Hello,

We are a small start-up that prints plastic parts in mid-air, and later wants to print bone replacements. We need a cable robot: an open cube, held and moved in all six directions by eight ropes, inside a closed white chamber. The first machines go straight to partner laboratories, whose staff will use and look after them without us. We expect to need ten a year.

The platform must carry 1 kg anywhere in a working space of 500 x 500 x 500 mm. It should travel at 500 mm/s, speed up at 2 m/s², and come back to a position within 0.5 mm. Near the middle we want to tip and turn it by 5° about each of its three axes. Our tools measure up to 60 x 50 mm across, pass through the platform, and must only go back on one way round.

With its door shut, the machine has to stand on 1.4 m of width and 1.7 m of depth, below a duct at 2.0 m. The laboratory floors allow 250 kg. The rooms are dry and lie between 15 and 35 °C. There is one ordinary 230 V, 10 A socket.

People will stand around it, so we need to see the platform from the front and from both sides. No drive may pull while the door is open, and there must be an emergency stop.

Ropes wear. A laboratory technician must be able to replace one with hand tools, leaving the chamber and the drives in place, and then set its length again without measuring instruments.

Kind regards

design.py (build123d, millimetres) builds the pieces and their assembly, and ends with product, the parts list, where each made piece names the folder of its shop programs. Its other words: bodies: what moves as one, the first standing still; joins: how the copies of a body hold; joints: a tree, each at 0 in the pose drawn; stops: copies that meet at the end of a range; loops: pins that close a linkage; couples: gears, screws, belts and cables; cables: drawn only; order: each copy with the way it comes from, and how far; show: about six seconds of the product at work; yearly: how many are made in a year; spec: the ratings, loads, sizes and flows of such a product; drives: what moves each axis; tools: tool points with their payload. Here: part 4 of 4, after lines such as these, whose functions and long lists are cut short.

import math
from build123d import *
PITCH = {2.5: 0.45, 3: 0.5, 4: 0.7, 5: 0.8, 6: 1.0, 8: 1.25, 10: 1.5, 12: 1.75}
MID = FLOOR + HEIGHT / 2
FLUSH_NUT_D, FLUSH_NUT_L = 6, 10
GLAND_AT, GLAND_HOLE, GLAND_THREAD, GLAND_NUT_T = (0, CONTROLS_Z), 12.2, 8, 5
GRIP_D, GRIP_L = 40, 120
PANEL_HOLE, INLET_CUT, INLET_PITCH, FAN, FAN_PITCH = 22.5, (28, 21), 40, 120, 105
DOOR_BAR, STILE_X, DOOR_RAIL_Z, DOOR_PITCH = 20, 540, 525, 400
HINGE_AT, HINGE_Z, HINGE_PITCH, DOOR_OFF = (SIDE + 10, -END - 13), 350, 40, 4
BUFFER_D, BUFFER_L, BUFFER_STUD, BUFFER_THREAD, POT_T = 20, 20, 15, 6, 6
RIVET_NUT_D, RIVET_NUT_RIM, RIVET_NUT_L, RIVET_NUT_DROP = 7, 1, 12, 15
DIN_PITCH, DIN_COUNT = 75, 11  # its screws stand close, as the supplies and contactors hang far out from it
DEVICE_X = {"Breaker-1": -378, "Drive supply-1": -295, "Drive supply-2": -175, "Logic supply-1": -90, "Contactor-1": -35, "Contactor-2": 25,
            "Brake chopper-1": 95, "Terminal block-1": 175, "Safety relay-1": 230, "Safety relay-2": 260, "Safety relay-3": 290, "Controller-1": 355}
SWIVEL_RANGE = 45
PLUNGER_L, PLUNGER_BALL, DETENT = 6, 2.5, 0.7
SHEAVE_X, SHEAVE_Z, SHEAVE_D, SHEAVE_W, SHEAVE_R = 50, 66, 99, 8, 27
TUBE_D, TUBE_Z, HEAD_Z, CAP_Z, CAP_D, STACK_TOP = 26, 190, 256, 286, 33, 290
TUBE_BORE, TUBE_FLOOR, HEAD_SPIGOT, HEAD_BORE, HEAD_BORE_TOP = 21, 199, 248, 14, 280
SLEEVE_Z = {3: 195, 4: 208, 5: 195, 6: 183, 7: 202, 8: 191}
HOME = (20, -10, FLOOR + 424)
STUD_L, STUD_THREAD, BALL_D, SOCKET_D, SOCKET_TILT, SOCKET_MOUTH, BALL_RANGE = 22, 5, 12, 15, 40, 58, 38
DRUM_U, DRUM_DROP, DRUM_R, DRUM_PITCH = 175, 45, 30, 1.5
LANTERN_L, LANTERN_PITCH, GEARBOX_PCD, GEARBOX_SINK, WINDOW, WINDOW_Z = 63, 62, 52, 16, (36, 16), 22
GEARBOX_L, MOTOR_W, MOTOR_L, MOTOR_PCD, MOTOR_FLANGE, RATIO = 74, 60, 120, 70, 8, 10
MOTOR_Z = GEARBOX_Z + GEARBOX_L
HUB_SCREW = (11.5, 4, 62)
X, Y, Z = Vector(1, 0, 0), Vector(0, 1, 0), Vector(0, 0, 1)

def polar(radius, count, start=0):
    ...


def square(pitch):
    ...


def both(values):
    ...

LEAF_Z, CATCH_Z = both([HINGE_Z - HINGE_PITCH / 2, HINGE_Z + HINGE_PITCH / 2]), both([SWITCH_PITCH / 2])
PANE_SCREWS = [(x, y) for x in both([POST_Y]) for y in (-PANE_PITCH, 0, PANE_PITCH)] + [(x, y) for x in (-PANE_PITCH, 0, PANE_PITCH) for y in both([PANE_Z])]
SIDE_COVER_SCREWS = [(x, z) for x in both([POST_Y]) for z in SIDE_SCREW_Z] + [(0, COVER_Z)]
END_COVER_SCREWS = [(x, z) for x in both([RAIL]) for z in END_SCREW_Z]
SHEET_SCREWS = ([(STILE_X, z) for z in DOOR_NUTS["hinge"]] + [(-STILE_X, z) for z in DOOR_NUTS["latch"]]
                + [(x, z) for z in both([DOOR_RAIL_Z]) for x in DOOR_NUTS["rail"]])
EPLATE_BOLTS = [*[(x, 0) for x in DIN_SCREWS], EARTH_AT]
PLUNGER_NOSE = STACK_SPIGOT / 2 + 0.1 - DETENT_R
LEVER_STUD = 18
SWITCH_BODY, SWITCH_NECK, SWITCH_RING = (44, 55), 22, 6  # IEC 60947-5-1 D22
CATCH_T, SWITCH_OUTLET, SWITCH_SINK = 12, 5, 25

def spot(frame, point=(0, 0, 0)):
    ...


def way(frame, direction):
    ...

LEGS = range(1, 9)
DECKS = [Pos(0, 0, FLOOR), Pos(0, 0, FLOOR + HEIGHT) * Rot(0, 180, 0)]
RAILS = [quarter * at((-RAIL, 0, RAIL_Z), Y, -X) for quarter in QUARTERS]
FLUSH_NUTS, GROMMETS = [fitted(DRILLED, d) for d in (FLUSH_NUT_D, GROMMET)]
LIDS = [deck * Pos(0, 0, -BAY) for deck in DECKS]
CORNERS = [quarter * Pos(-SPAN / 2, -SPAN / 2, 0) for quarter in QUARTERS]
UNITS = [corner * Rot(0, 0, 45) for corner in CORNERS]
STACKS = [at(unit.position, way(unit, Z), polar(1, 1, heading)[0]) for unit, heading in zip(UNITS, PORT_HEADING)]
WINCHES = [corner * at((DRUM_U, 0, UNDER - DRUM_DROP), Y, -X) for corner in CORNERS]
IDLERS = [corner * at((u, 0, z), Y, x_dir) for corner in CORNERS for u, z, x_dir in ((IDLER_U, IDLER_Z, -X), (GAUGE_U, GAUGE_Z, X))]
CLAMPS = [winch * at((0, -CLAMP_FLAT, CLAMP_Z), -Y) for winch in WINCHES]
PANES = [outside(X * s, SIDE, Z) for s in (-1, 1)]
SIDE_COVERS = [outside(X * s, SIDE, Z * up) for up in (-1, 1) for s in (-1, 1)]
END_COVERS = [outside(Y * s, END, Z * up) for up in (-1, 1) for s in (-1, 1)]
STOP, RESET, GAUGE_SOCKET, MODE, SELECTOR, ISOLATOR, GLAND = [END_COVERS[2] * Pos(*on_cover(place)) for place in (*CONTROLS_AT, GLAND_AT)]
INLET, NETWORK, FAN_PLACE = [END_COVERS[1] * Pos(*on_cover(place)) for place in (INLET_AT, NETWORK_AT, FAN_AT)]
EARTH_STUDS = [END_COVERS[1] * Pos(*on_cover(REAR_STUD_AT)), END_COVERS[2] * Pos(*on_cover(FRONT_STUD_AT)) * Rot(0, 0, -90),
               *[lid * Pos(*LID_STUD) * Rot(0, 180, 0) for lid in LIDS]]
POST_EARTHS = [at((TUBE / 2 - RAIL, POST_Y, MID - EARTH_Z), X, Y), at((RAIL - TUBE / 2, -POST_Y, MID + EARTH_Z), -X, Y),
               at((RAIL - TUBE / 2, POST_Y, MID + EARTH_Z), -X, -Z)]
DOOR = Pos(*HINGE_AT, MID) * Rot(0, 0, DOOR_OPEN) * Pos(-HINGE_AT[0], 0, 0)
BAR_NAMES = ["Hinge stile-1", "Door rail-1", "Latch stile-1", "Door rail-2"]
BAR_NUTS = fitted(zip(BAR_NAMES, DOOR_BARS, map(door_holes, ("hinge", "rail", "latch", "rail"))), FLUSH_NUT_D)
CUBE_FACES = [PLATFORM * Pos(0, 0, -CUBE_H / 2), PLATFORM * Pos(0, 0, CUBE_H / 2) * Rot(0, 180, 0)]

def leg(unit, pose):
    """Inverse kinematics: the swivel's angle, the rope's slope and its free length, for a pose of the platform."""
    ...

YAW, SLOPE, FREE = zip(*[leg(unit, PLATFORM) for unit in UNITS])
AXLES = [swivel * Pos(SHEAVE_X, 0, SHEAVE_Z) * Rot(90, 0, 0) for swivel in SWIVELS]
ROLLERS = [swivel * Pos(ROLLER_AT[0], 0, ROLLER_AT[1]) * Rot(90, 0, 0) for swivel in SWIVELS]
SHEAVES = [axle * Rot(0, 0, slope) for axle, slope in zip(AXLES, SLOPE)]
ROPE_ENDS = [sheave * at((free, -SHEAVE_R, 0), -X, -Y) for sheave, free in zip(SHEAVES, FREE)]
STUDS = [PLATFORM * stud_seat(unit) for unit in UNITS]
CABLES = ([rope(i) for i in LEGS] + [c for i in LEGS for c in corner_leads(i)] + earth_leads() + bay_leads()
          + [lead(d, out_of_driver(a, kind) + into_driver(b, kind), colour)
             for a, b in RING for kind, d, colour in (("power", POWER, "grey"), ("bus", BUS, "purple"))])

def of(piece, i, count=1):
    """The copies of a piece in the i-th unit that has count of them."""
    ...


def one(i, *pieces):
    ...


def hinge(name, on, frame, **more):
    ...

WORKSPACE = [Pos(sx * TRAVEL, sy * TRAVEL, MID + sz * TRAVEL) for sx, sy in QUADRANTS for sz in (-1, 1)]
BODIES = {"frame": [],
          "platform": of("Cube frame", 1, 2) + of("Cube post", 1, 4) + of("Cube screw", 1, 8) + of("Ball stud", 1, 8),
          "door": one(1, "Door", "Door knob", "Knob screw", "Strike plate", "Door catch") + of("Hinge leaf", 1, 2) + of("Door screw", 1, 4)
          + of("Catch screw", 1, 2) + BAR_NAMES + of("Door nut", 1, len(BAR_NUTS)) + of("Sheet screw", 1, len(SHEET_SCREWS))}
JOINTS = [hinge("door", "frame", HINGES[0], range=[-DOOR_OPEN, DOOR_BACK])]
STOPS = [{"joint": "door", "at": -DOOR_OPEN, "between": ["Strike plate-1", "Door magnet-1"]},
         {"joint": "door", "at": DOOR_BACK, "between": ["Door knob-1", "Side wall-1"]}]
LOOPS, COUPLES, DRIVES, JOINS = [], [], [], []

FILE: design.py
for i in LEGS:
    k = i - 1
    BODIES |= {
        f"swivel {i}": one(i, "Lower pivot", "Upper pivot", "Angle magnet", "Guide roller hub", "Sheave axle", "Axle spacer") + of("Pivot pin", i, 2)
        + of("Cheek pin", i, 2) + of("Cheek", i, 2) + of("Cheek screw", i, 6) + of("Swivel bearing inner", i, 2) + of("Sheave bearing inner", i, 2),
        f"roller {i}": one(i, "Guide roller"),
        f"sheave {i}": one(i, "Sheave") + of("Sheave bearing outer", i, 2),
        f"rope end {i}": one(i, "Ball socket", "Rope terminal", "Eye pin", "Terminal screw", "Terminal nut"),
        f"drum {i}": one(i, "Drum", "Drum shaft", "Drum key", "Coupling key", "Locknut", "Rope clamp", "Rope clamp screw", "Coupling", "Gearbox output")
        + of("Shaft spacer", i, 2) + of("Drum bearing inner", i, 2),
        f"motor {i}": one(i, "Motor rotor", "Gearbox input", "Hub screw"),
        f"idler {i}": one(2 * i - 1, "Idler", "Idler bearing outer"),
        f"gauge {i}": one(2 * i, "Idler", "Idler bearing outer")}
    paid_out = [leg(UNITS[k], pose)[2] - FREE[k] for pose in WORKSPACE]
    JOINTS += [
        hinge(f"swivel {i}", "frame", UNITS[k] * Pos(0, 0, SHEAVE_Z), range=[-SWIVEL_RANGE - YAW[k], SWIVEL_RANGE - YAW[k]]),
        hinge(f"roller {i}", f"swivel {i}", ROLLERS[k]),
        hinge(f"sheave {i}", f"swivel {i}", SHEAVES[k]),
        {"name": f"rope {i}", "type": "slide", "on": f"sheave {i}", "moves": f"rope end {i}", "at": spot(SHEAVES[k], (0, -SHEAVE_R, 0)),
         "axis": way(SHEAVES[k], X), "range": [round(min(paid_out)), round(max(paid_out))]},
        hinge(f"drum {i}", "frame", WINCHES[k]),
        hinge(f"motor {i}", "frame", WINCHES[k] * Pos(0, 0, MOTOR_Z)),
        hinge(f"idler {i}", "frame", IDLERS[2 * k]),
        hinge(f"gauge {i}", "frame", IDLERS[2 * k + 1])]
    if i == 1:
        JOINTS.append({"name": "ball 1", "type": "ball", "on": "rope end 1", "moves": "platform", "at": ROPE_ENDS[0].position,
                       "axis": way(STUDS[0], Z), "range": [-BALL_RANGE, BALL_RANGE]})
    else:
        LOOPS.append({"type": "ball", "between": [f"rope end {i}", "platform"], "at": ROPE_ENDS[k].position})
    STOPS += [{"joint": f"swivel {i}", "at": s * SWIVEL_RANGE - YAW[k], "between": one(i, "Lower pivot", "Bracket base")} for s in (-1, 1)]
    COUPLES += [{"follows": f"drum {i}", "drive": f"rope {i}", "ratio": -360 / math.hypot(2 * math.pi * DRUM_R, DRUM_PITCH), "cable": True},
                {"follows": f"motor {i}", "drive": f"drum {i}", "ratio": RATIO, "between": one(i, "Gearbox input", "Gearbox output"), "unit": True}]
    # 0.64 N m at 3,000 rpm, through 10:1 at 94% on a 30 mm radius. The driver's current limit holds the peak to 1.5 times that,
    # which cell, coupling and splice bear. A corner of the workspace takes 140 N with the payload, speeding up at 2 m/s2.
    DRIVES.append({"joint": f"rope {i}", "by": one(i, "Motor stator", "Motor rotor"), "rated": 200, "peak": 300, "speed": 940, "brake": True})
    # Screws in swivels, drums, gauges and cube take a medium threadlocker, which is no join of its own here
    JOINS += [[a, b, "press"] for a, b in [
        *zip(of("Swivel bearing inner", i, 2), one(i, "Lower pivot", "Upper pivot")),
        *[(c, f"Sheave-{i}") for c in of("Sheave bearing outer", i, 2)],
        *[(c, f"Drum shaft-{i}") for c in of("Drum bearing inner", i, 2)],
        *[(c, f"Winch housing-{i}") for c in of("Winch dowel", i, 2) + of("Keeper pin", i)],
        *zip(of("Idler bearing outer", i, 2), of("Idler", i, 2)),
        *zip(of("Pad dowel", i, 2), of("Pad", i, 2)),
        *[(c, f"Cell post-{i}") for c in of("Gauge dowel", i, 2)],
        *zip(of("Pivot pin", i, 2) + of("Cheek pin", i, 2), 2 * one(i, "Lower pivot", "Upper pivot")),
        one(i, "Spacer pin", "Flange spacer"), one(i, "Eye pin", "Rope terminal"),
        (f"Guide roller hub-{i}", f"Pivot pin-{2 * i - 1}")]]
    JOINS += [[*one(i, a, b), how] for a, b, how in [
        ("Angle magnet", "Upper pivot", "glue"), ("Angle board", "Stack foot", "glue"), ("Stack head", "Stack tube", "glue"),
        ("Deck seal", "Corner plate", "glue"),
        ("Stack foot", "Clamp plate", "clamp"), ("Coupling", "Drum shaft", "clamp"), ("Coupling", "Gearbox output", "clamp"),
        ("Gearbox input", "Motor rotor", "clamp")]]

RAIL_NAMES = [f"{('Side rail', 'Cross rail')[k % 2]}-{k // 2 + 1}" for k in range(8)]
RAIL_PADS = [[f"Pad-{2 * k + 2}", f"Pad-{2 * (k - k % 4 + (k - 1) % 4) + 1}"] for k in range(8)]
POST_NAMES = ["Latch post-1", "Hinge post-1", "Rear post-2", "Rear post-1"]
# The frame is MAG-welded with 2 mm fillets, and the door's frame TIG-welded at its mitres. Both are drilled for their rivet nuts afterwards.
JOINS += [[pad, rail, "weld"] for rail, pads in zip(RAIL_NAMES, RAIL_PADS) for pad in pads]
JOINS += [[f"Cross rail-{d + a}", f"Side rail-{d + b}", "weld"] for d in (0, 2) for a in (1, 2) for b in (1, 2)]
JOINS += [[f"Side rail-{rail}", POST_NAMES[post], "weld"] for rails, posts in (((1, 4), (0, 3)), ((2, 3), (1, 2))) for rail in rails for post in posts]
JOINS += [[f"Joist-{n}", f"Side rail-{rail}", "weld"] for n in (1, 2) for rail in (1, 2)] + [["Joist-3", post, "weld"] for post in POST_NAMES[:2]]
JOINS += [[stop, "Latch post-1", "weld"] for stop in of("Door stop", 1, 2)]
JOINS += [[bar, BAR_NAMES[k - 1], "weld"] for k, bar in enumerate(BAR_NAMES)]
JOINS += [[f"Tube insert-{n + 1}", POST_NAMES[n % 4], "press"] for n in range(8)]
JOINS += [[f"Grommet-{n}", post, "snap"] for n, (post, _) in enumerate(GROMMETS, 1)]
JOINS += [[nut, "Cross rail-2", "crimp"] for nut in of("Rivet nut", 1, 4)]
JOINS += [[f"{nut}-{n}", tube, "crimp"] for nut, places in (("Flush nut", FLUSH_NUTS), ("Door nut", BAR_NUTS)) for n, (tube, _) in enumerate(places, 1)]
JOINS += [["Back panel-1", panel, "glue"] for panel in of("Deck panel", 1, 2)]
JOINS += [[strip, sheet, "glue"] for n, sheet in ((1, "Window-1"), (2, "Side wall-1")) for strip in of("Long strip", n, 2) + of("Upright strip", n, 2)]
JOINS += [[*one(n + 1, "Pane ring", "Pane bush"), "glue"] for n in range(2 * len(PANE_SCREWS))]
JOINS += [[device, "Device rail-1", "snap"] for device in DEVICE_X]
JOINS += [["Enabling switch-1", "Grip clip-1", "clamp"], ["Homing peg-1", "Peg clip-1", "clamp"]]


# ================================================================ order of assembly
def put(copies, frame=None, direction=None, travel=30):
    return {"put": copies} | ({"from": way(frame, direction), "travel": travel} if frame else {})


def group(name, *steps):
    return {"group": name, "steps": list(steps)}


def bearing(name, n):
    return one(n, f"{name} bearing outer", f"{name} bearing inner")


def winch_steps(i):
    w, corner = WINCHES[i - 1], CORNERS[i - 1]
    return [
        group(f"shaft {i}", put(one(i, "Drum shaft")), put(one(i, "Drum key"), w, X, 10)),
        group(f"gearing {i}", put(one(i, "Lantern")), put(one(i, "Gearbox case", "Gearbox output", "Gearbox input"), w, Z, 40),
              put(of("Gearbox screw", i, 4), w, -Z, 75)),
        group(f"winch {i}", put(one(i, "Winch housing")),
              put(bearing("Drum", 2 * i - 1), w, Z, 75), put(one(i, "Bearing retainer"), w, -Y, 70), put(of("Retainer screw", i, 3), w, -Z, 25),
              put(one(i, "Keeper roller"), w, -X, 25), put(one(i, "Keeper pin"), w, -Z, 60),
              put(one(2 * i - 1, "Shaft spacer"), w, Z, 65), put(one(i, "Drum"), w, -Y, 75), put([f"@shaft {i}"], w, Z, 95),
              put(bearing("Drum", 2 * i), w, Z, 35), put(one(2 * i, "Shaft spacer"), w, -Z, 25), put(one(i, "Locknut"), w, -Z, 20),
              put(one(i, "Coupling key"), w, X, 40), put(one(i, "Coupling"), w, Z, 20), put([f"@gearing {i}"], w, Z, 45), put(of("Lantern screw", i, 4), w, Z, 150),
              put(one(i, "Motor stator", "Motor rotor"), w, Z, 35), put(of("Motor screw", i, 4), w, Z, 130), put(one(i, "Hub screw"), w, -Y, 45),
              put(of("Winch dowel", i, 2), w, Y, 12)),
        group(f"corner {i}", put(one(i, "Corner plate")), put([f"@winch {i}"], corner, -Z, 15), put(of("Winch screw", i, 4), corner, -Z, 95),
              put(one(i, "Servo driver"), corner, -Z, 130), put(of("Driver screw", i, 2), corner, -Z, 40), put(of("Board spacer", i, 2), corner, -Z, 130),
              put(one(i, "Amplifier board"), corner, -Z, 130), put(of("Board screw", i, 2), corner, -Z, 130), put(one(i, "Deck seal"), corner, Z, 10)),
        put(of("Pad dowel", i, 2), corner, Z, 10), put([f"@corner {i}"], corner, Z, 160), put(of("Pad screw", i, 4), corner, Z, 25)]


def idler_steps(n):
    return [group(f"idler {n}", put(one(n, "Idler")), put(bearing("Idler", n), IDLERS[n - 1], Z, 10)),
            put([f"@idler {n}"], IDLERS[n - 1], Z, 20), put(one(n, "Idler screw"), IDLERS[n - 1], Z, 20)]


def gauge_steps(i):
    """All from the bay, like the winch, the driver and the board: each comes off again with the chamber left whole."""
    corner = CORNERS[i - 1]
    return [
        group(f"post {i}", put(one(i, "Cell post")), put(of("Gauge dowel", i, 2), corner, Z, 12), *idler_steps(2 * i - 1)),
        group(f"gauge {i}", put(one(i, "Idler bracket")), *idler_steps(2 * i), put(one(i, "Load cell"), corner, -Z, 10),
              put(of("Cell screw", 2 * i, 2), corner, -Z, 30)),
        put([f"@post {i}"], corner, -Z, 130), put(of("Gauge screw", i, 2), corner, -Z, 130),
        put([f"@gauge {i}"], corner, -Z, 80), put(of("Cell screw", 2 * i - 1, 2), corner, -Z, 30)]


def unit_steps(i):
    unit, axle, stack = UNITS[i - 1], AXLES[i - 1], STACKS[i - 1]
    n = list(SLEEVE_Z).index(i) + 1 if i in SLEEVE_Z else 0
    collar = [put(one(n, "Stack collar"), stack, Z, 70), put(one(n, "Collar screw"), stack, Y, 8)] if n else []
    return [
        group(f"sheave {i}", put(one(i, "Sheave")), put(bearing("Sheave", 2 * i - 1), axle, Z, 15), put(bearing("Sheave", 2 * i), axle, Z, 10),
              put(one(i, "Sheave axle"), axle, -Z, 18), put(one(i, "Axle spacer"), axle, Z, 8)),
        group(f"lower pivot {i}", put(one(i, "Lower pivot")),
              put(one(i, "Guide roller", "Guide roller hub"), unit, Z, 20), put(one(2 * i - 1, "Pivot pin", "Cheek pin"), axle, Z, 25)),
        group(f"upper pivot {i}", put(one(i, "Upper pivot")), put(bearing("Swivel", 2 * i), unit, Z, 10), put(one(i, "Angle magnet"), unit, Z, 6),
              put(one(2 * i, "Pivot pin", "Cheek pin"), axle, Z, 25)),
        group(f"swivel {i}", put(one(2 * i - 1, "Cheek")), put([f"@lower pivot {i}"], axle, Z, 30), put([f"@upper pivot {i}"], axle, Z, 30),
              put([f"@sheave {i}"], axle, X, 70), put(of("Cheek screw", 2 * i - 1, 3), axle, -Z, 15), put(one(2 * i, "Cheek"), axle, Z, 15),
              put(of("Cheek screw", 2 * i, 3), axle, Z, 15)),
        group(f"stack {i}", put(one(i, "Stack foot")), put(one(i, "Angle board"), stack, -Z, 8), put(one(i, "Stack tube"), stack, Z, 12), *collar,
              put(one(i, "Stack head"), stack, Z, 12), put(one(i, "Stack socket"), stack, X, 12)),
        # The post can turn a little in its pockets, so its screw closes the bracket last. Base and top block are equally wide, and are
        # clamped by their flanks on one pair of parallels while it is tightened: that puts the two bearings in line.
        group(f"unit {i}", put(one(i, "Bracket base")), put(bearing("Swivel", 2 * i - 1), unit, -Z, 12),
              put([f"@swivel {i}"], unit, Z, 120), put(one(i, "Bracket post"), unit, Z, 10),
              put(one(i, "Wave washer"), unit, Z, 10), put(one(i, "Top block"), unit, Z, 20), put(one(2 * i - 1, "Block screw"), unit, -Y, 25),
              put(one(2 * i, "Block screw"), unit, Y, 25), put(one(i, "Flange"), unit, -Z, 10), put(one(i, "Post screw"), unit, -Z, 30),
              put(one(i, "Clamp plate"), unit, Z, 10), put(of("Clamp plate screw", i, 2), unit, Z, 25),
              put([f"@stack {i}"], unit, Z, 20), put(one(i, "Ball plunger"), unit, -Y, 15), put(one(i, "Clamp lever"), unit, -Y, 25)),
        group(f"spacer {i}", put(one(i, "Flange spacer")), put(one(i, "Spacer pin"), unit, Z, 25)),
        put([f"@spacer {i}"], unit, Z, 25), put([f"@unit {i}"], unit, Z, 15), put(of("Flange screw", i, 4), unit, -Z, 45)]


def from_sides(piece, places):
    return [put(copies, WORLD, side, 15) for side in (X, -X, Y, -Y)
            for copies in [[f"{piece}-{n}" for n, (_, place) in enumerate(places, 1) if way(place, Z).dot(side) > 0.5]] if copies]


def earth_steps(n):
    """The stud of the n-th sheet that has one."""
    stud = EARTH_STUDS[n - 1]
    return [put(one(n + 1, "Earth screw"), stud, Z, 15), put(one(n + 1, "Earth lug"), stud, -Z, 12), put(one(n, "Earth nut"), stud, -Z, 60)]


# The frame stands on trestles, open below, until the lower lid and the feet go on.
WORLD = Location()
ORDER = [group(f"rail {k + 1}", put([RAIL_NAMES[k]]), put(RAIL_PADS[k], RAILS[k], Y, 10)) for k in range(8)]
ORDER += [group(f"deck {d + 1}", put([f"@rail {4 * d + 1}"]), put([f"@rail {4 * d + 2}"], DECKS[d], X, 20), put([f"@rail {4 * d + 4}"], DECKS[d], X, 20),
                put([f"@rail {4 * d + 3}"], DECKS[d], X, 20)) for d in (0, 1)]
ORDER += [put(["@deck 1"]), put(of("Joist", 1, 2), WORLD, Z), put(POST_NAMES[2:], WORLD, Y), put(["@deck 2"], WORLD, -Y), put(POST_NAMES[:2], WORLD, -Y),
          put(["Joist-3"], WORLD, -Y, 90), put(of("Door stop", 1, 2), WORLD, X), put(of("Tube insert", 1, 4), WORLD, -Z), put(of("Tube insert", 2, 4), WORLD, Z),
          *from_sides("Grommet", GROMMETS), put(of("Rivet nut", 1, 4), WORLD, -Y, 15), *from_sides("Flush nut", FLUSH_NUTS),
          group("electrics", put(["Electrical plate-1"]), put(["Device rail-1"], WORLD, Y, 10), put(of("Rail screw", 1, DIN_COUNT), WORLD, Y, 20),
                put(["Earth lug-1"], WORLD, Y, 10), put(["Earth screw-1"], WORLD, Y, 15), put(of("Plate nut", 1, len(EPLATE_BOLTS)), WORLD, -Y, 25),
                *[put([device], WORLD, Y, 165) for device in DEVICE_X]),
          put(["@electrics"], WORLD, -Y, 200), put(of("Electrical plate screw", 1, 4), WORLD, -Y, 20),
          *[put(one(n, piece), lug, Z, 15) for n, lug in enumerate(POST_EARTHS, 2 + len(EARTH_STUDS)) for piece in ("Earth lug", "Earth screw")]]
ORDER += [step for i in LEGS for step in winch_steps(i)]
ORDER += [put(of("Deck panel", 1, 2), WORLD, X, 1250), put(["Back panel-1"], WORLD, X, 1250)]
ORDER += [step for i in LEGS for step in unit_steps(i) + gauge_steps(i)]
# The leads are plugged in and the ropes threaded from the chamber at this point, and their eyes clamped on the drums from the open bay;
# the cube is then hung on the upper ropes first
ORDER += [put(one(i, piece), CLAMPS[i - 1], Z, 40) for i in LEGS for piece in ("Rope clamp", "Rope clamp screw")]
ORDER += [group(f"terminal {i}", put(one(i, "Rope terminal")), put(one(i, "Eye pin"), ROPE_ENDS[i - 1], Y, 10)) for i in LEGS]
ORDER += [group("cube", put(["Cube frame-1"]), put(of("Cube post", 1, 4), WORLD, Z, 10), put(of("Cube screw", 1, 4), WORLD, -Z, 20),
                put(["Cube frame-2"], WORLD, Z, 10), put(of("Cube screw", 2, 4), WORLD, Z, 20),
                *[step for i in LEGS for step in (put(one(i, "Ball stud", "Ball socket"), STUDS[i - 1], Z, 10),
                                                  put([f"@terminal {i}"], ROPE_ENDS[i - 1], Z, 12),
                                                  put(one(i, "Terminal screw"), ROPE_ENDS[i - 1], Y, 16),
                                                  put(one(i, "Terminal nut"), ROPE_ENDS[i - 1], -Y, 10))]),
          put(["@cube"], WORLD, -Y, 850)]
# Each foam ring is stuck under its bush's head beforehand, and goes on with it
for n, sheet in ((1, "Window-1"), (2, "Side wall-1")):
    ORDER += [group(f"pane {n}", put([sheet]), put(of("Long strip", n, 2) + of("Upright strip", n, 2), PANES[n - 1], -Z, 15)),
              put([f"@pane {n}"], PANES[n - 1], Z),
              *[put(of(piece, n, len(PANE_SCREWS)), PANES[n - 1], Z, 20) for piece in ("Pane ring", "Pane bush", "Pane screw")]]
for n, lid in enumerate(LIDS, 1):
    ORDER += [group(f"lid {n}", put(one(n, "Bay lid")), *earth_steps(n + 2)), put([f"@lid {n}"], lid, -Z), put(of("Lid washer", n, 4), lid, -Z, 10)]
for n in range(1, 5):
    ORDER += [group(f"foot {n}", put(one(n, "Levelling foot")), put(one(n, "Foot nut"), WORLD, Z, 45)), put([f"@foot {n}"], WORLD, -Z, 40)]
ORDER += [put(of("Lid bolt", 1, 4), WORLD, Z),
          group("front cover", put(["Front cover-1"]),
                put(one(1, "Stop button", "Reset button", "Calibration socket", "Mode switch", "Axis selector", "Gland", "Grip clip", "Peg clip"), STOP, Z, 65),
                put(of("Clip screw", 1, 2), STOP, Z, 55), put(of("Ring nut", 1, 5) + of("Clip nut", 1, 2) + ["Gland nut-1"], STOP, -Z, 65),
                put(["Isolator-1"], STOP, -Z, 35), put(["Ring nut-7"], STOP, Z, 35), *earth_steps(2),
                put(["Enabling switch-1", "Homing peg-1"], WORLD, Z, GRIP_L + 10)),
          group("rear cover", put(["Rear cover-1"]), put(["Mains inlet-1", "Fan-1"], INLET, -Z, 35), put(["Network socket-1"], INLET, Z, 65),
                put(of("Inlet screw", 1, 2) + of("Fan screw", 1, 4), INLET, Z, 35), put(["Ring nut-6"] + of("Inlet nut", 1, 2), INLET, -Z, 65), *earth_steps(1))]
for n, cover in enumerate(["Plain cover-1", "@rear cover", "@front cover", "Plain cover-2"], 1):
    ORDER += [put(one(n, "Side cover"), SIDE_COVERS[n - 1], Z, 50), put(of("Side cover screw", n, len(SIDE_COVER_SCREWS)), SIDE_COVERS[n - 1], Z, 15),
              put([cover], END_COVERS[n - 1], Z, 70), put(of("End cover screw", n, len(END_COVER_SCREWS)), END_COVERS[n - 1], Z, 15)]
ORDER += [put(["Door switch-1"], WORLD, X), put(of("Switch screw", 1, 2), WORLD, X, 60),
          put(of("Door buffer", 1, 2), WORLD, -Y, 65), put(of("Buffer nut", 1, 2), WORLD, Y, 20), put(of("Door magnet", 1, 2), WORLD, -Y, 35),
          *[put(one(n, "Hinge bracket", "Hinge leaf"), WORLD, -Y, 120) for n in (1, 2)], put(of("Hinge screw", 1, 4), WORLD, -Y, 15),
          group("door", put(["Door rail-2"]), put(["Hinge stile-1", "Latch stile-1"], DOOR, Y), put(["Door rail-1"], DOOR, Z),
                put(of("Door nut", 1, len(BAR_NUTS)), DOOR, -Y, 15), put(["Door-1"], DOOR, -Y, 10), put(of("Sheet screw", 1, len(SHEET_SCREWS)), DOOR, -Y, 15),
                put(["Door knob-1"], DOOR, -Y, 10), put(["Knob screw-1"], DOOR, Y, 40), put(["Strike plate-1"], DOOR, Y, 10),
                put(["Door catch-1"], DOOR, Y, 10), put(of("Catch screw", 1, 2), DOOR, -Y, 40)),
          put(["@door"], DOOR, Y), put(of("Door screw", 1, 4), DOOR, Y, 35)]


def show(poses):
    """Straight moves through poses (x, y, z from the chamber's centre, roll, pitch, yaw), in short steps of all eight winches."""
    steps = []
    for a, b in zip(poses, poses[1:]):
        far = max(math.dist(a[:3], b[:3]), 7 * math.dist(a[3:], b[3:]))
        count = math.ceil(far / 30)
        for n in range(1, count + 1):
            x, y, z, *turn = (p + (q - p) * n / count for p, q in zip(a, b))
            pose = Pos(x, y, MID + z) * Rot(*turn)
            steps.append({"move": {f"rope {i}": round(leg(UNITS[i - 1], pose)[2] - FREE[i - 1], 3) for i in LEGS},
                          "seconds": round(far / count / SPEED, 3), "steady": True})
    return steps


# Cube and chamber are not far from similar, so taut ropes hold 7 degrees of roll, 12 of pitch and 5 of yaw at most, near the centre;
# the yaw only within about 20 mm of it.
START, STROKE, SPEED, ROLL, PITCHED, YAWED = (HOME[0], HOME[1], HOME[2] - MID, 0, 0, 0), 150, 200, 6, 8, 5

POSES = [START, *[(x * STROKE, y * STROKE, z * STROKE, 0, 0, 0) for x, y, z in ((-1, -1, -1), (1, -1, -1), (1, 1, 1), (0, 0, 0))],
         (0, 0, 0, 0, PITCHED, 0), (0, 0, 0, 0, 0, 0), (0, 0, 0, ROLL, 0, 0), (0, 0, 0, 0, 0, 0), (0, 0, 0, 0, 0, YAWED), START]


# ================================================================ product
def made(material, finish, *names):
    return {name: {"folder": name.lower().replace(" ", "_"), "material": material, "finish": finish} for name in names}


def standard(size, *names):
    return {name: {"bought": size} for name in names}


def thread(d, start, end, male=False, pitch=None):
    return {"male": male, "d": d, "pitch": pitch or PITCH[d], "from": start, "to": end}


def threads(d, points, z0, z1):
    return [thread(d, (x, y, z0), (x, y, z1)) for x, y in points]


def bought(what, finish, grams, material="steel", screwed=None):
    return {"bought": what, "finish": finish, "grams": grams, "material": material} | ({"threads": screwed} if screwed else {})


WHITE, ALUMINIUM, STAINLESS, DARK = "#e9e5dc paint", "aluminium", "stainless steel", "blackened steel"
MOTOR = "brushless servo motor 48 V 200 W 0.64 Nm, 60 square, with 24 V 0.3 A brake and 17-bit multi-turn encoder"
GEARBOX = "planetary gearbox 10:1, size 60, 5 arcmin"
BALL_JOINT, ROLLER, HINGE = "hardened stainless angled ball joint M4, ball 12, 1 kN, with eye", "U-groove wire guide roller with ball bearing, 5 x 22 x 4", "270 degree door hinge"
PANEL_THREAD = [thread(SWITCH_NECK, (0, 0, 0), (0, 0, -14), True, 1)]
PIECES = {
    **made("mild steel S235", WHITE, "Latch post", "Hinge post", "Rear post", "Side rail", "Cross rail", "Joist", "Pad", "Door stop"),
    **made("plywood", WHITE, "Deck panel", "Back panel"),
    **made("aluminium 5052-H32", WHITE, "Side cover", "Front cover", "Rear cover", "Plain cover", "Bay lid"),
    **made("acrylic", "dark grey clear", "Window"),
    "Side wall": {"folder": "window", "material": "acrylic", "finish": "clear"},
    **made("PC", "clear", "Door"),
    **made("PVC", "white plastic", "Long strip", "Upright strip"),
    **made("galvanised steel DX51D", "zinc steel", "Electrical plate", "Strike plate"),
    **made("mild steel S235", DARK, "Flange", "Flange spacer", "Bracket base", "Bracket post"),
    **made("aluminium 6061-T6", ALUMINIUM, "Corner plate", "Winch housing", "Bearing retainer", "Rope clamp", "Lantern", "Idler bracket",
           "Cell post", "Top block", "Clamp plate", "Stack tube", "Stack head", "Hinge stile", "Latch stile", "Door rail", "Pane bush"),
    **made("aluminium 6061-T6", "dark grey anodised aluminium", "Sheave", "Idler", "Drum"),
    **made("aluminium 7075-T6", "dark grey anodised aluminium", "Cube frame", "Cube post"),
    **made("stainless steel 303", STAINLESS, "Lower pivot", "Upper pivot", "Sheave axle", "Axle spacer", "Stack foot", "Rope terminal", "Shaft spacer",
           "Homing peg"),
    **made("stainless steel 304", STAINLESS, "Cheek"),
    **made("steel C45", "steel", "Drum shaft"),
    **made("brass C360", "brass", "Stack collar"),
    **made("acetal (POM)", "white plastic", "Keeper roller"),
    **made("FR4", "green plastic", "Amplifier board", "Angle board"),
    **standard("ISO7380 M3x8", "Inlet screw"),
    **standard("ISO7380 M4x8", "Rail screw", "Earth screw", "Clip screw"),
    **standard("ISO7380 M4x10", "Side cover screw", "End cover screw", "Cheek screw"),
    **standard("ISO7380 M4x12", "Fan screw", "Sheet screw"),
    **standard("ISO7380 M4x16", "Pane screw"),
    **standard("ISO7380 M4x30", "Door screw"),
    **standard("ISO7380 M4x35", "Knob screw", "Catch screw"),
    **standard("ISO7380 M5x12", "Idler screw"),
    **standard("ISO7380 M5x16", "Electrical plate screw"),
    **standard("ISO10642 M4x12", "Hinge screw"),
    **standard("ISO10642 M5x25", "Post screw"),
    **standard("ISO4762 M3x12", "Cube screw", "Terminal screw"),
    **standard("ISO4762 M3x16", "Board screw"),
    **standard("ISO4762 M3x20", "Retainer screw"),
    **standard("ISO4762 M4x12", "Rope clamp screw", "Driver screw", "Hub screw"),
    **standard("ISO4762 M4x16", "Motor screw", "Clamp plate screw"),
    **standard("ISO4762 M4x30", "Switch screw"),
    **standard("ISO4762 M5x16", "Block screw"),
    **standard("ISO4762 M5x25", "Cell screw"),
    **standard("ISO4762 M5x30", "Gauge screw"),
    **standard("ISO4762 M5x35", "Flange screw"),
    **standard("ISO4762 M5x55", "Gearbox screw"),
    **standard("ISO4762 M5x70", "Lantern screw"),
    **standard("ISO4762 M6x12", "Pad screw"),
    **standard("ISO4762 M6x16", "Winch screw"),
    **standard("ISO4026 M2.5x4", "Collar screw"),
    **standard("ISO4017 M12x20", "Lid bolt"),
    **standard("ISO4032 M3", "Inlet nut"),
    **standard("ISO4032 M4", "Earth nut", "Plate nut", "Clip nut"),
    **standard("ISO4032 M12", "Foot nut"),
    **standard("ISO10511 M3", "Terminal nut"),
    **standard("ISO7040 M6", "Buffer nut"),
    **standard("ISO7040 M10", "Locknut"),
    **standard("ISO7089 M12", "Lid washer"),
    **standard("GLAND M12", "Gland"),
    **standard("ISO2338 3x6", "Eye pin"),
    **standard("ISO2338 3x22", "Cheek pin"),
    **standard("ISO2338 4x20", "Spacer pin"),
    **standard("ISO2338 5x26", "Pivot pin"),
    **standard("ISO2338 5x55", "Keeper pin"),
    **standard("ISO2338 6x16", "Pad dowel", "Winch dowel", "Gauge dowel"),
    **standard("BEARING 6901", "Swivel bearing outer", "Swivel bearing inner"),
    **standard("BEARING 688", "Sheave bearing outer", "Sheave bearing inner"),
    **standard("BEARING 6001", "Drum bearing outer", "Drum bearing inner"),
    **standard("BEARING 608", "Idler bearing outer", "Idler bearing inner"),
    "Motor stator": bought(MOTOR, "black paint", 1100, ALUMINIUM),
    "Motor rotor": bought(MOTOR, "steel", 250),
    "Gearbox case": bought(GEARBOX, ALUMINIUM, 550, ALUMINIUM,
                           threads(5, polar(GEARBOX_PCD / 2, 4, 45), 0, 10) + threads(4, polar(MOTOR_PCD / 2, 4, 45), GEARBOX_L, GEARBOX_L - 10)),
    "Gearbox output": bought(GEARBOX, "steel", 280),
    "Gearbox input": bought(GEARBOX, "steel", 70, "steel", [thread(4, (HUB_SCREW[0], 0.75, HUB_SCREW[2]), (HUB_SCREW[0], 11, HUB_SCREW[2]))]),
    "Coupling": bought("backlash-free jaw coupling size 14, 12.5 Nm, with keyed clamp hubs, bores 12 and 14", ALUMINIUM, 45, ALUMINIUM),
    "Drum key": bought("parallel key DIN 6885 A 5x5x20", "steel", 4),
    "Coupling key": bought("parallel key DIN 6885 A 4x4x10", "steel", 1),
    "Load cell": bought("bending beam load cell 1 kN, 1.5 kN safe, 350 ohm, 2 mV/V", "nickel", 95),
    "Servo driver": bought("EtherCAT servo driver 48 V 10 A, 20 A peak, with a separately fed brake output, and 40 A hybrid plugs that carry two-channel torque-off",
                           "dark blue paint", 220, ALUMINIUM),
    "Board spacer": bought("nylon spacer 3.2 x 6 x 6", "white plastic", 0.2, "PA6"),
    "Guide roller": bought(ROLLER, STAINLESS, 8),
    "Guide roller hub": bought(ROLLER, STAINLESS, 1),
    "Clamp lever": bought("adjustable clamp lever M5 x 18", "black plastic", 20, "steel", [thread(5, (0, 0, 0), (0, 0, -LEVER_STUD), True)]),
    "Ball plunger": bought("spring ball plunger M4 x 6, 10 N", STAINLESS, 0.5, STAINLESS, [thread(4, (0, 0, PLUNGER_NOSE + PLUNGER_L), (0, 0, PLUNGER_NOSE), True)]),
    "Wave washer": bought("wave spring washer for a 24 bearing seat, 2 free, 40 N at 1", "steel", 0.4, "spring steel"),
    "Angle magnet": bought("neodymium disc magnet 6 x 3, diametrically magnetised", "nickel", 0.6),
    "Deck seal": bought("self-adhesive foam ring 100 x 62 x 3", "black rubber", 2, "foam"),
    "Pane ring": bought("self-adhesive foam ring 26 x 8 x 1.5", "black rubber", 0.1, "foam"),
    "Stack socket": bought("M8 panel socket, 4 poles", "nickel", 6, "brass", [thread(8, (0, 0, 0), (0, 0, -8), True, 1)]) | {"inside": "black plastic"},
    "Ball stud": bought(BALL_JOINT, STAINLESS, 7, STAINLESS, [thread(4, (0, 0, 0), (0, 0, -STUD_THREAD), True)]),
    "Ball socket": bought(BALL_JOINT, STAINLESS, 10, STAINLESS),
    "Tube insert": bought("threaded tube insert 60 x 60 x 1.5, M12", "black plastic", 90, "PA6-GF30", threads(12, [(0, 0)], 0, -26)),
    "Levelling foot": bought("levelling foot 60, M12", "zinc steel", 200, "steel", [thread(12, (0, 0, 89), (0, 0, 25), True)]),
    "Rivet nut": bought("blind rivet nut M5, knurled", "zinc steel", 2, "steel", threads(5, [(0, 0)], RIVET_NUT_RIM, -RIVET_NUT_L)),
    **{name: bought("blind rivet nut M4, knurled, with reduced head", "zinc steel", 1, "steel", threads(4, [(0, 0)], 0, -FLUSH_NUT_L))
       for name in ("Flush nut", "Door nut")},
    "Grommet": bought("cable grommet 25 x 18", "black rubber", 3, "rubber"),
    "Hinge bracket": bought(HINGE, "black paint", 90, "zinc"),
    "Hinge leaf": bought(HINGE, "black paint", 150, "zinc",
                         [thread(4, (STILE_X - HINGE_AT[0], DOOR_OFF, z), (STILE_X - HINGE_AT[0], DOOR_OFF - 5, z)) for z in both([HINGE_PITCH / 2])]),
    "Door knob": bought("knob 25, M4", "black plastic", 10, "PA6", threads(4, [(0, 0)], 0, 13)),
    "Door buffer": bought("rubber buffer 20 x 20, 85 N/mm, with bonded steel ends, M6 stud and M6 hole", "black rubber", 18, "rubber NR",
                          [thread(6, (0, 0, 0), (0, 0, -BUFFER_STUD), True), thread(6, (0, 0, BUFFER_L), (0, 0, BUFFER_L - BUFFER_THREAD - 1))]),
    "Door magnet": bought("pot magnet 20 x 6 with M6 stud, holds 20 N", "zinc steel", 12, "steel", [thread(6, (0, 0, 0), (0, 0, -BUFFER_THREAD), True)]),
    "Door switch": bought("safety switch with lock 24 V, bolted by spring and freed by a 6 W coil, two door channels, bolt contact, release by screwdriver",
                          "yellow plastic", 300, "PA6"),
    "Door catch": bought("tongue for the safety switch with lock", "black paint", 120, "zinc", threads(4, [(0, y) for y in CATCH_Z], 0, CATCH_T)),
    "Device rail": bought("top-hat rail EN 60715 35 x 7.5", "zinc steel", 290),
    "Earth lug": bought("ring terminal M4 for the earth wire", "tin", 1, "copper"),
    "Breaker": bought("circuit breaker with earth-fault trip (RCBO) 230 V C10, 30 mA, two poles", "light grey plastic", 230, "PA6"),
    "Drive supply": bought("power supply 230 V to 48 V 20 A 960 W, for parallel use", ALUMINIUM, 2400, ALUMINIUM),
    "Logic supply": bought("power supply 230 V to 24 V 10 A 240 W", ALUMINIUM, 620, ALUMINIUM),
    "Contactor": bought("contactor 80 A, 24 V DC coil of 22 W, with two mirror contacts", "dark grey plastic", 900, "PA6"),
    "Brake chopper": bought("brake chopper 48 V with 100 W resistor", ALUMINIUM, 600, ALUMINIUM),
    "Terminal block": bought("fused terminal block 76 A, ten ways", "grey plastic", 260, "PA6"),
    "Safety relay": bought("safety relay 24 V, two channels, with monitored or automatic start and four contacts of adjustable delay", "yellow plastic", 200, "PA6"),
    "Controller": bought("real-time EtherCAT motion controller 24 V 15 W, with Ethernet, digital inputs and an analogue input", "light grey plastic", 700, "PC"),
    "Stop button": bought("emergency stop button 24 V, two normally closed", "red plastic", 70, "PA6", PANEL_THREAD),
    "Reset button": bought("push button 24 V, two normally open", "blue plastic", 40, "PA6", PANEL_THREAD),
    "Mode switch": bought("key switch 24 V, two positions, two normally closed and two normally open", "black plastic", 80, "PA6", PANEL_THREAD),
    "Axis selector": bought("coded rotary switch 24 V, eight positions, for a 22 panel hole", "black plastic", 40, "PA6", PANEL_THREAD),
    "Enabling switch": bought("three-position enabling grip switch 24 V, two channels, with a 3 m coiled lead", "yellow plastic", 250, "PA6"),
    "Grip clip": bought("spring tool clip 38 to 42", "zinc steel", 8, "spring steel") | {"flexible": True},
    "Peg clip": bought("spring tool clip 19 to 22", "zinc steel", 5, "spring steel") | {"flexible": True},
    "Gland nut": bought("gland locknut M12 x 1.5", "grey plastic", 1, "PA6", [thread(12, (0, 0, 0), (0, 0, GLAND_NUT_T), False, 1.5)]),
    "Calibration socket": bought("M8 socket, 4 poles, for a 22 panel hole", "black plastic", 25, "PA6", PANEL_THREAD),
    "Network socket": bought("RJ45 Ethernet socket for a 22 panel hole", "black plastic", 25, "PA6", PANEL_THREAD),
    "Isolator": bought("main switch 230 V 20 A, two poles", "black plastic", 130, "PA6", [thread(SWITCH_NECK, (0, 0, 9), (0, 0, 0), True, 1)]),
    "Ring nut": bought("ring nut M22 x 1", "black plastic", 4, "PA6", [thread(SWITCH_NECK, (0, 0, 0), (0, 0, SWITCH_RING), False, 1)]),
    "Mains inlet": bought("IEC C14 mains inlet 230 V 10 A with fuse and filter", "black plastic", 70, "PA6"),
    "Fan": bought("fan 24 V 3 W, 120 x 25", "black plastic", 150, "PBT-GF30", threads(4, square(FAN_PITCH), 0, -25)),
}
for name in ("Cheek screw", "Block screw", "Terminal screw", "Terminal nut"):
    PIECES[name]["finish"] = STAINLESS
PIECES["Stack foot"]["threads"] = [thread(8, (0, 0, TUBE_FLOOR), (0, 0, TUBE_Z + 2), True, 1)]
PIECES["Stack tube"]["threads"] = [thread(8, (0, 0, TUBE_Z), (0, 0, TUBE_FLOOR), False, 1)]

product = {
    "name": "Eight-cable parallel robot",
    "yearly": 10,
    "pieces": PIECES,
    "bodies": BODIES,
    "joins": JOINS,
    "joints": JOINTS,
    "stops": STOPS,
    "loops": LOOPS,
    "couples": COUPLES,
    "drives": DRIVES,
    "tools": [{"on": "Cube frame-1", "at": CUBE_FACES[0].position, "payload_kg": 1}],
    "cables": CABLES,
    "order": ORDER,
    "show": show(POSES),
    "spec": {"grams": 195000,
             "volts": 230, "watts": 2200},
}
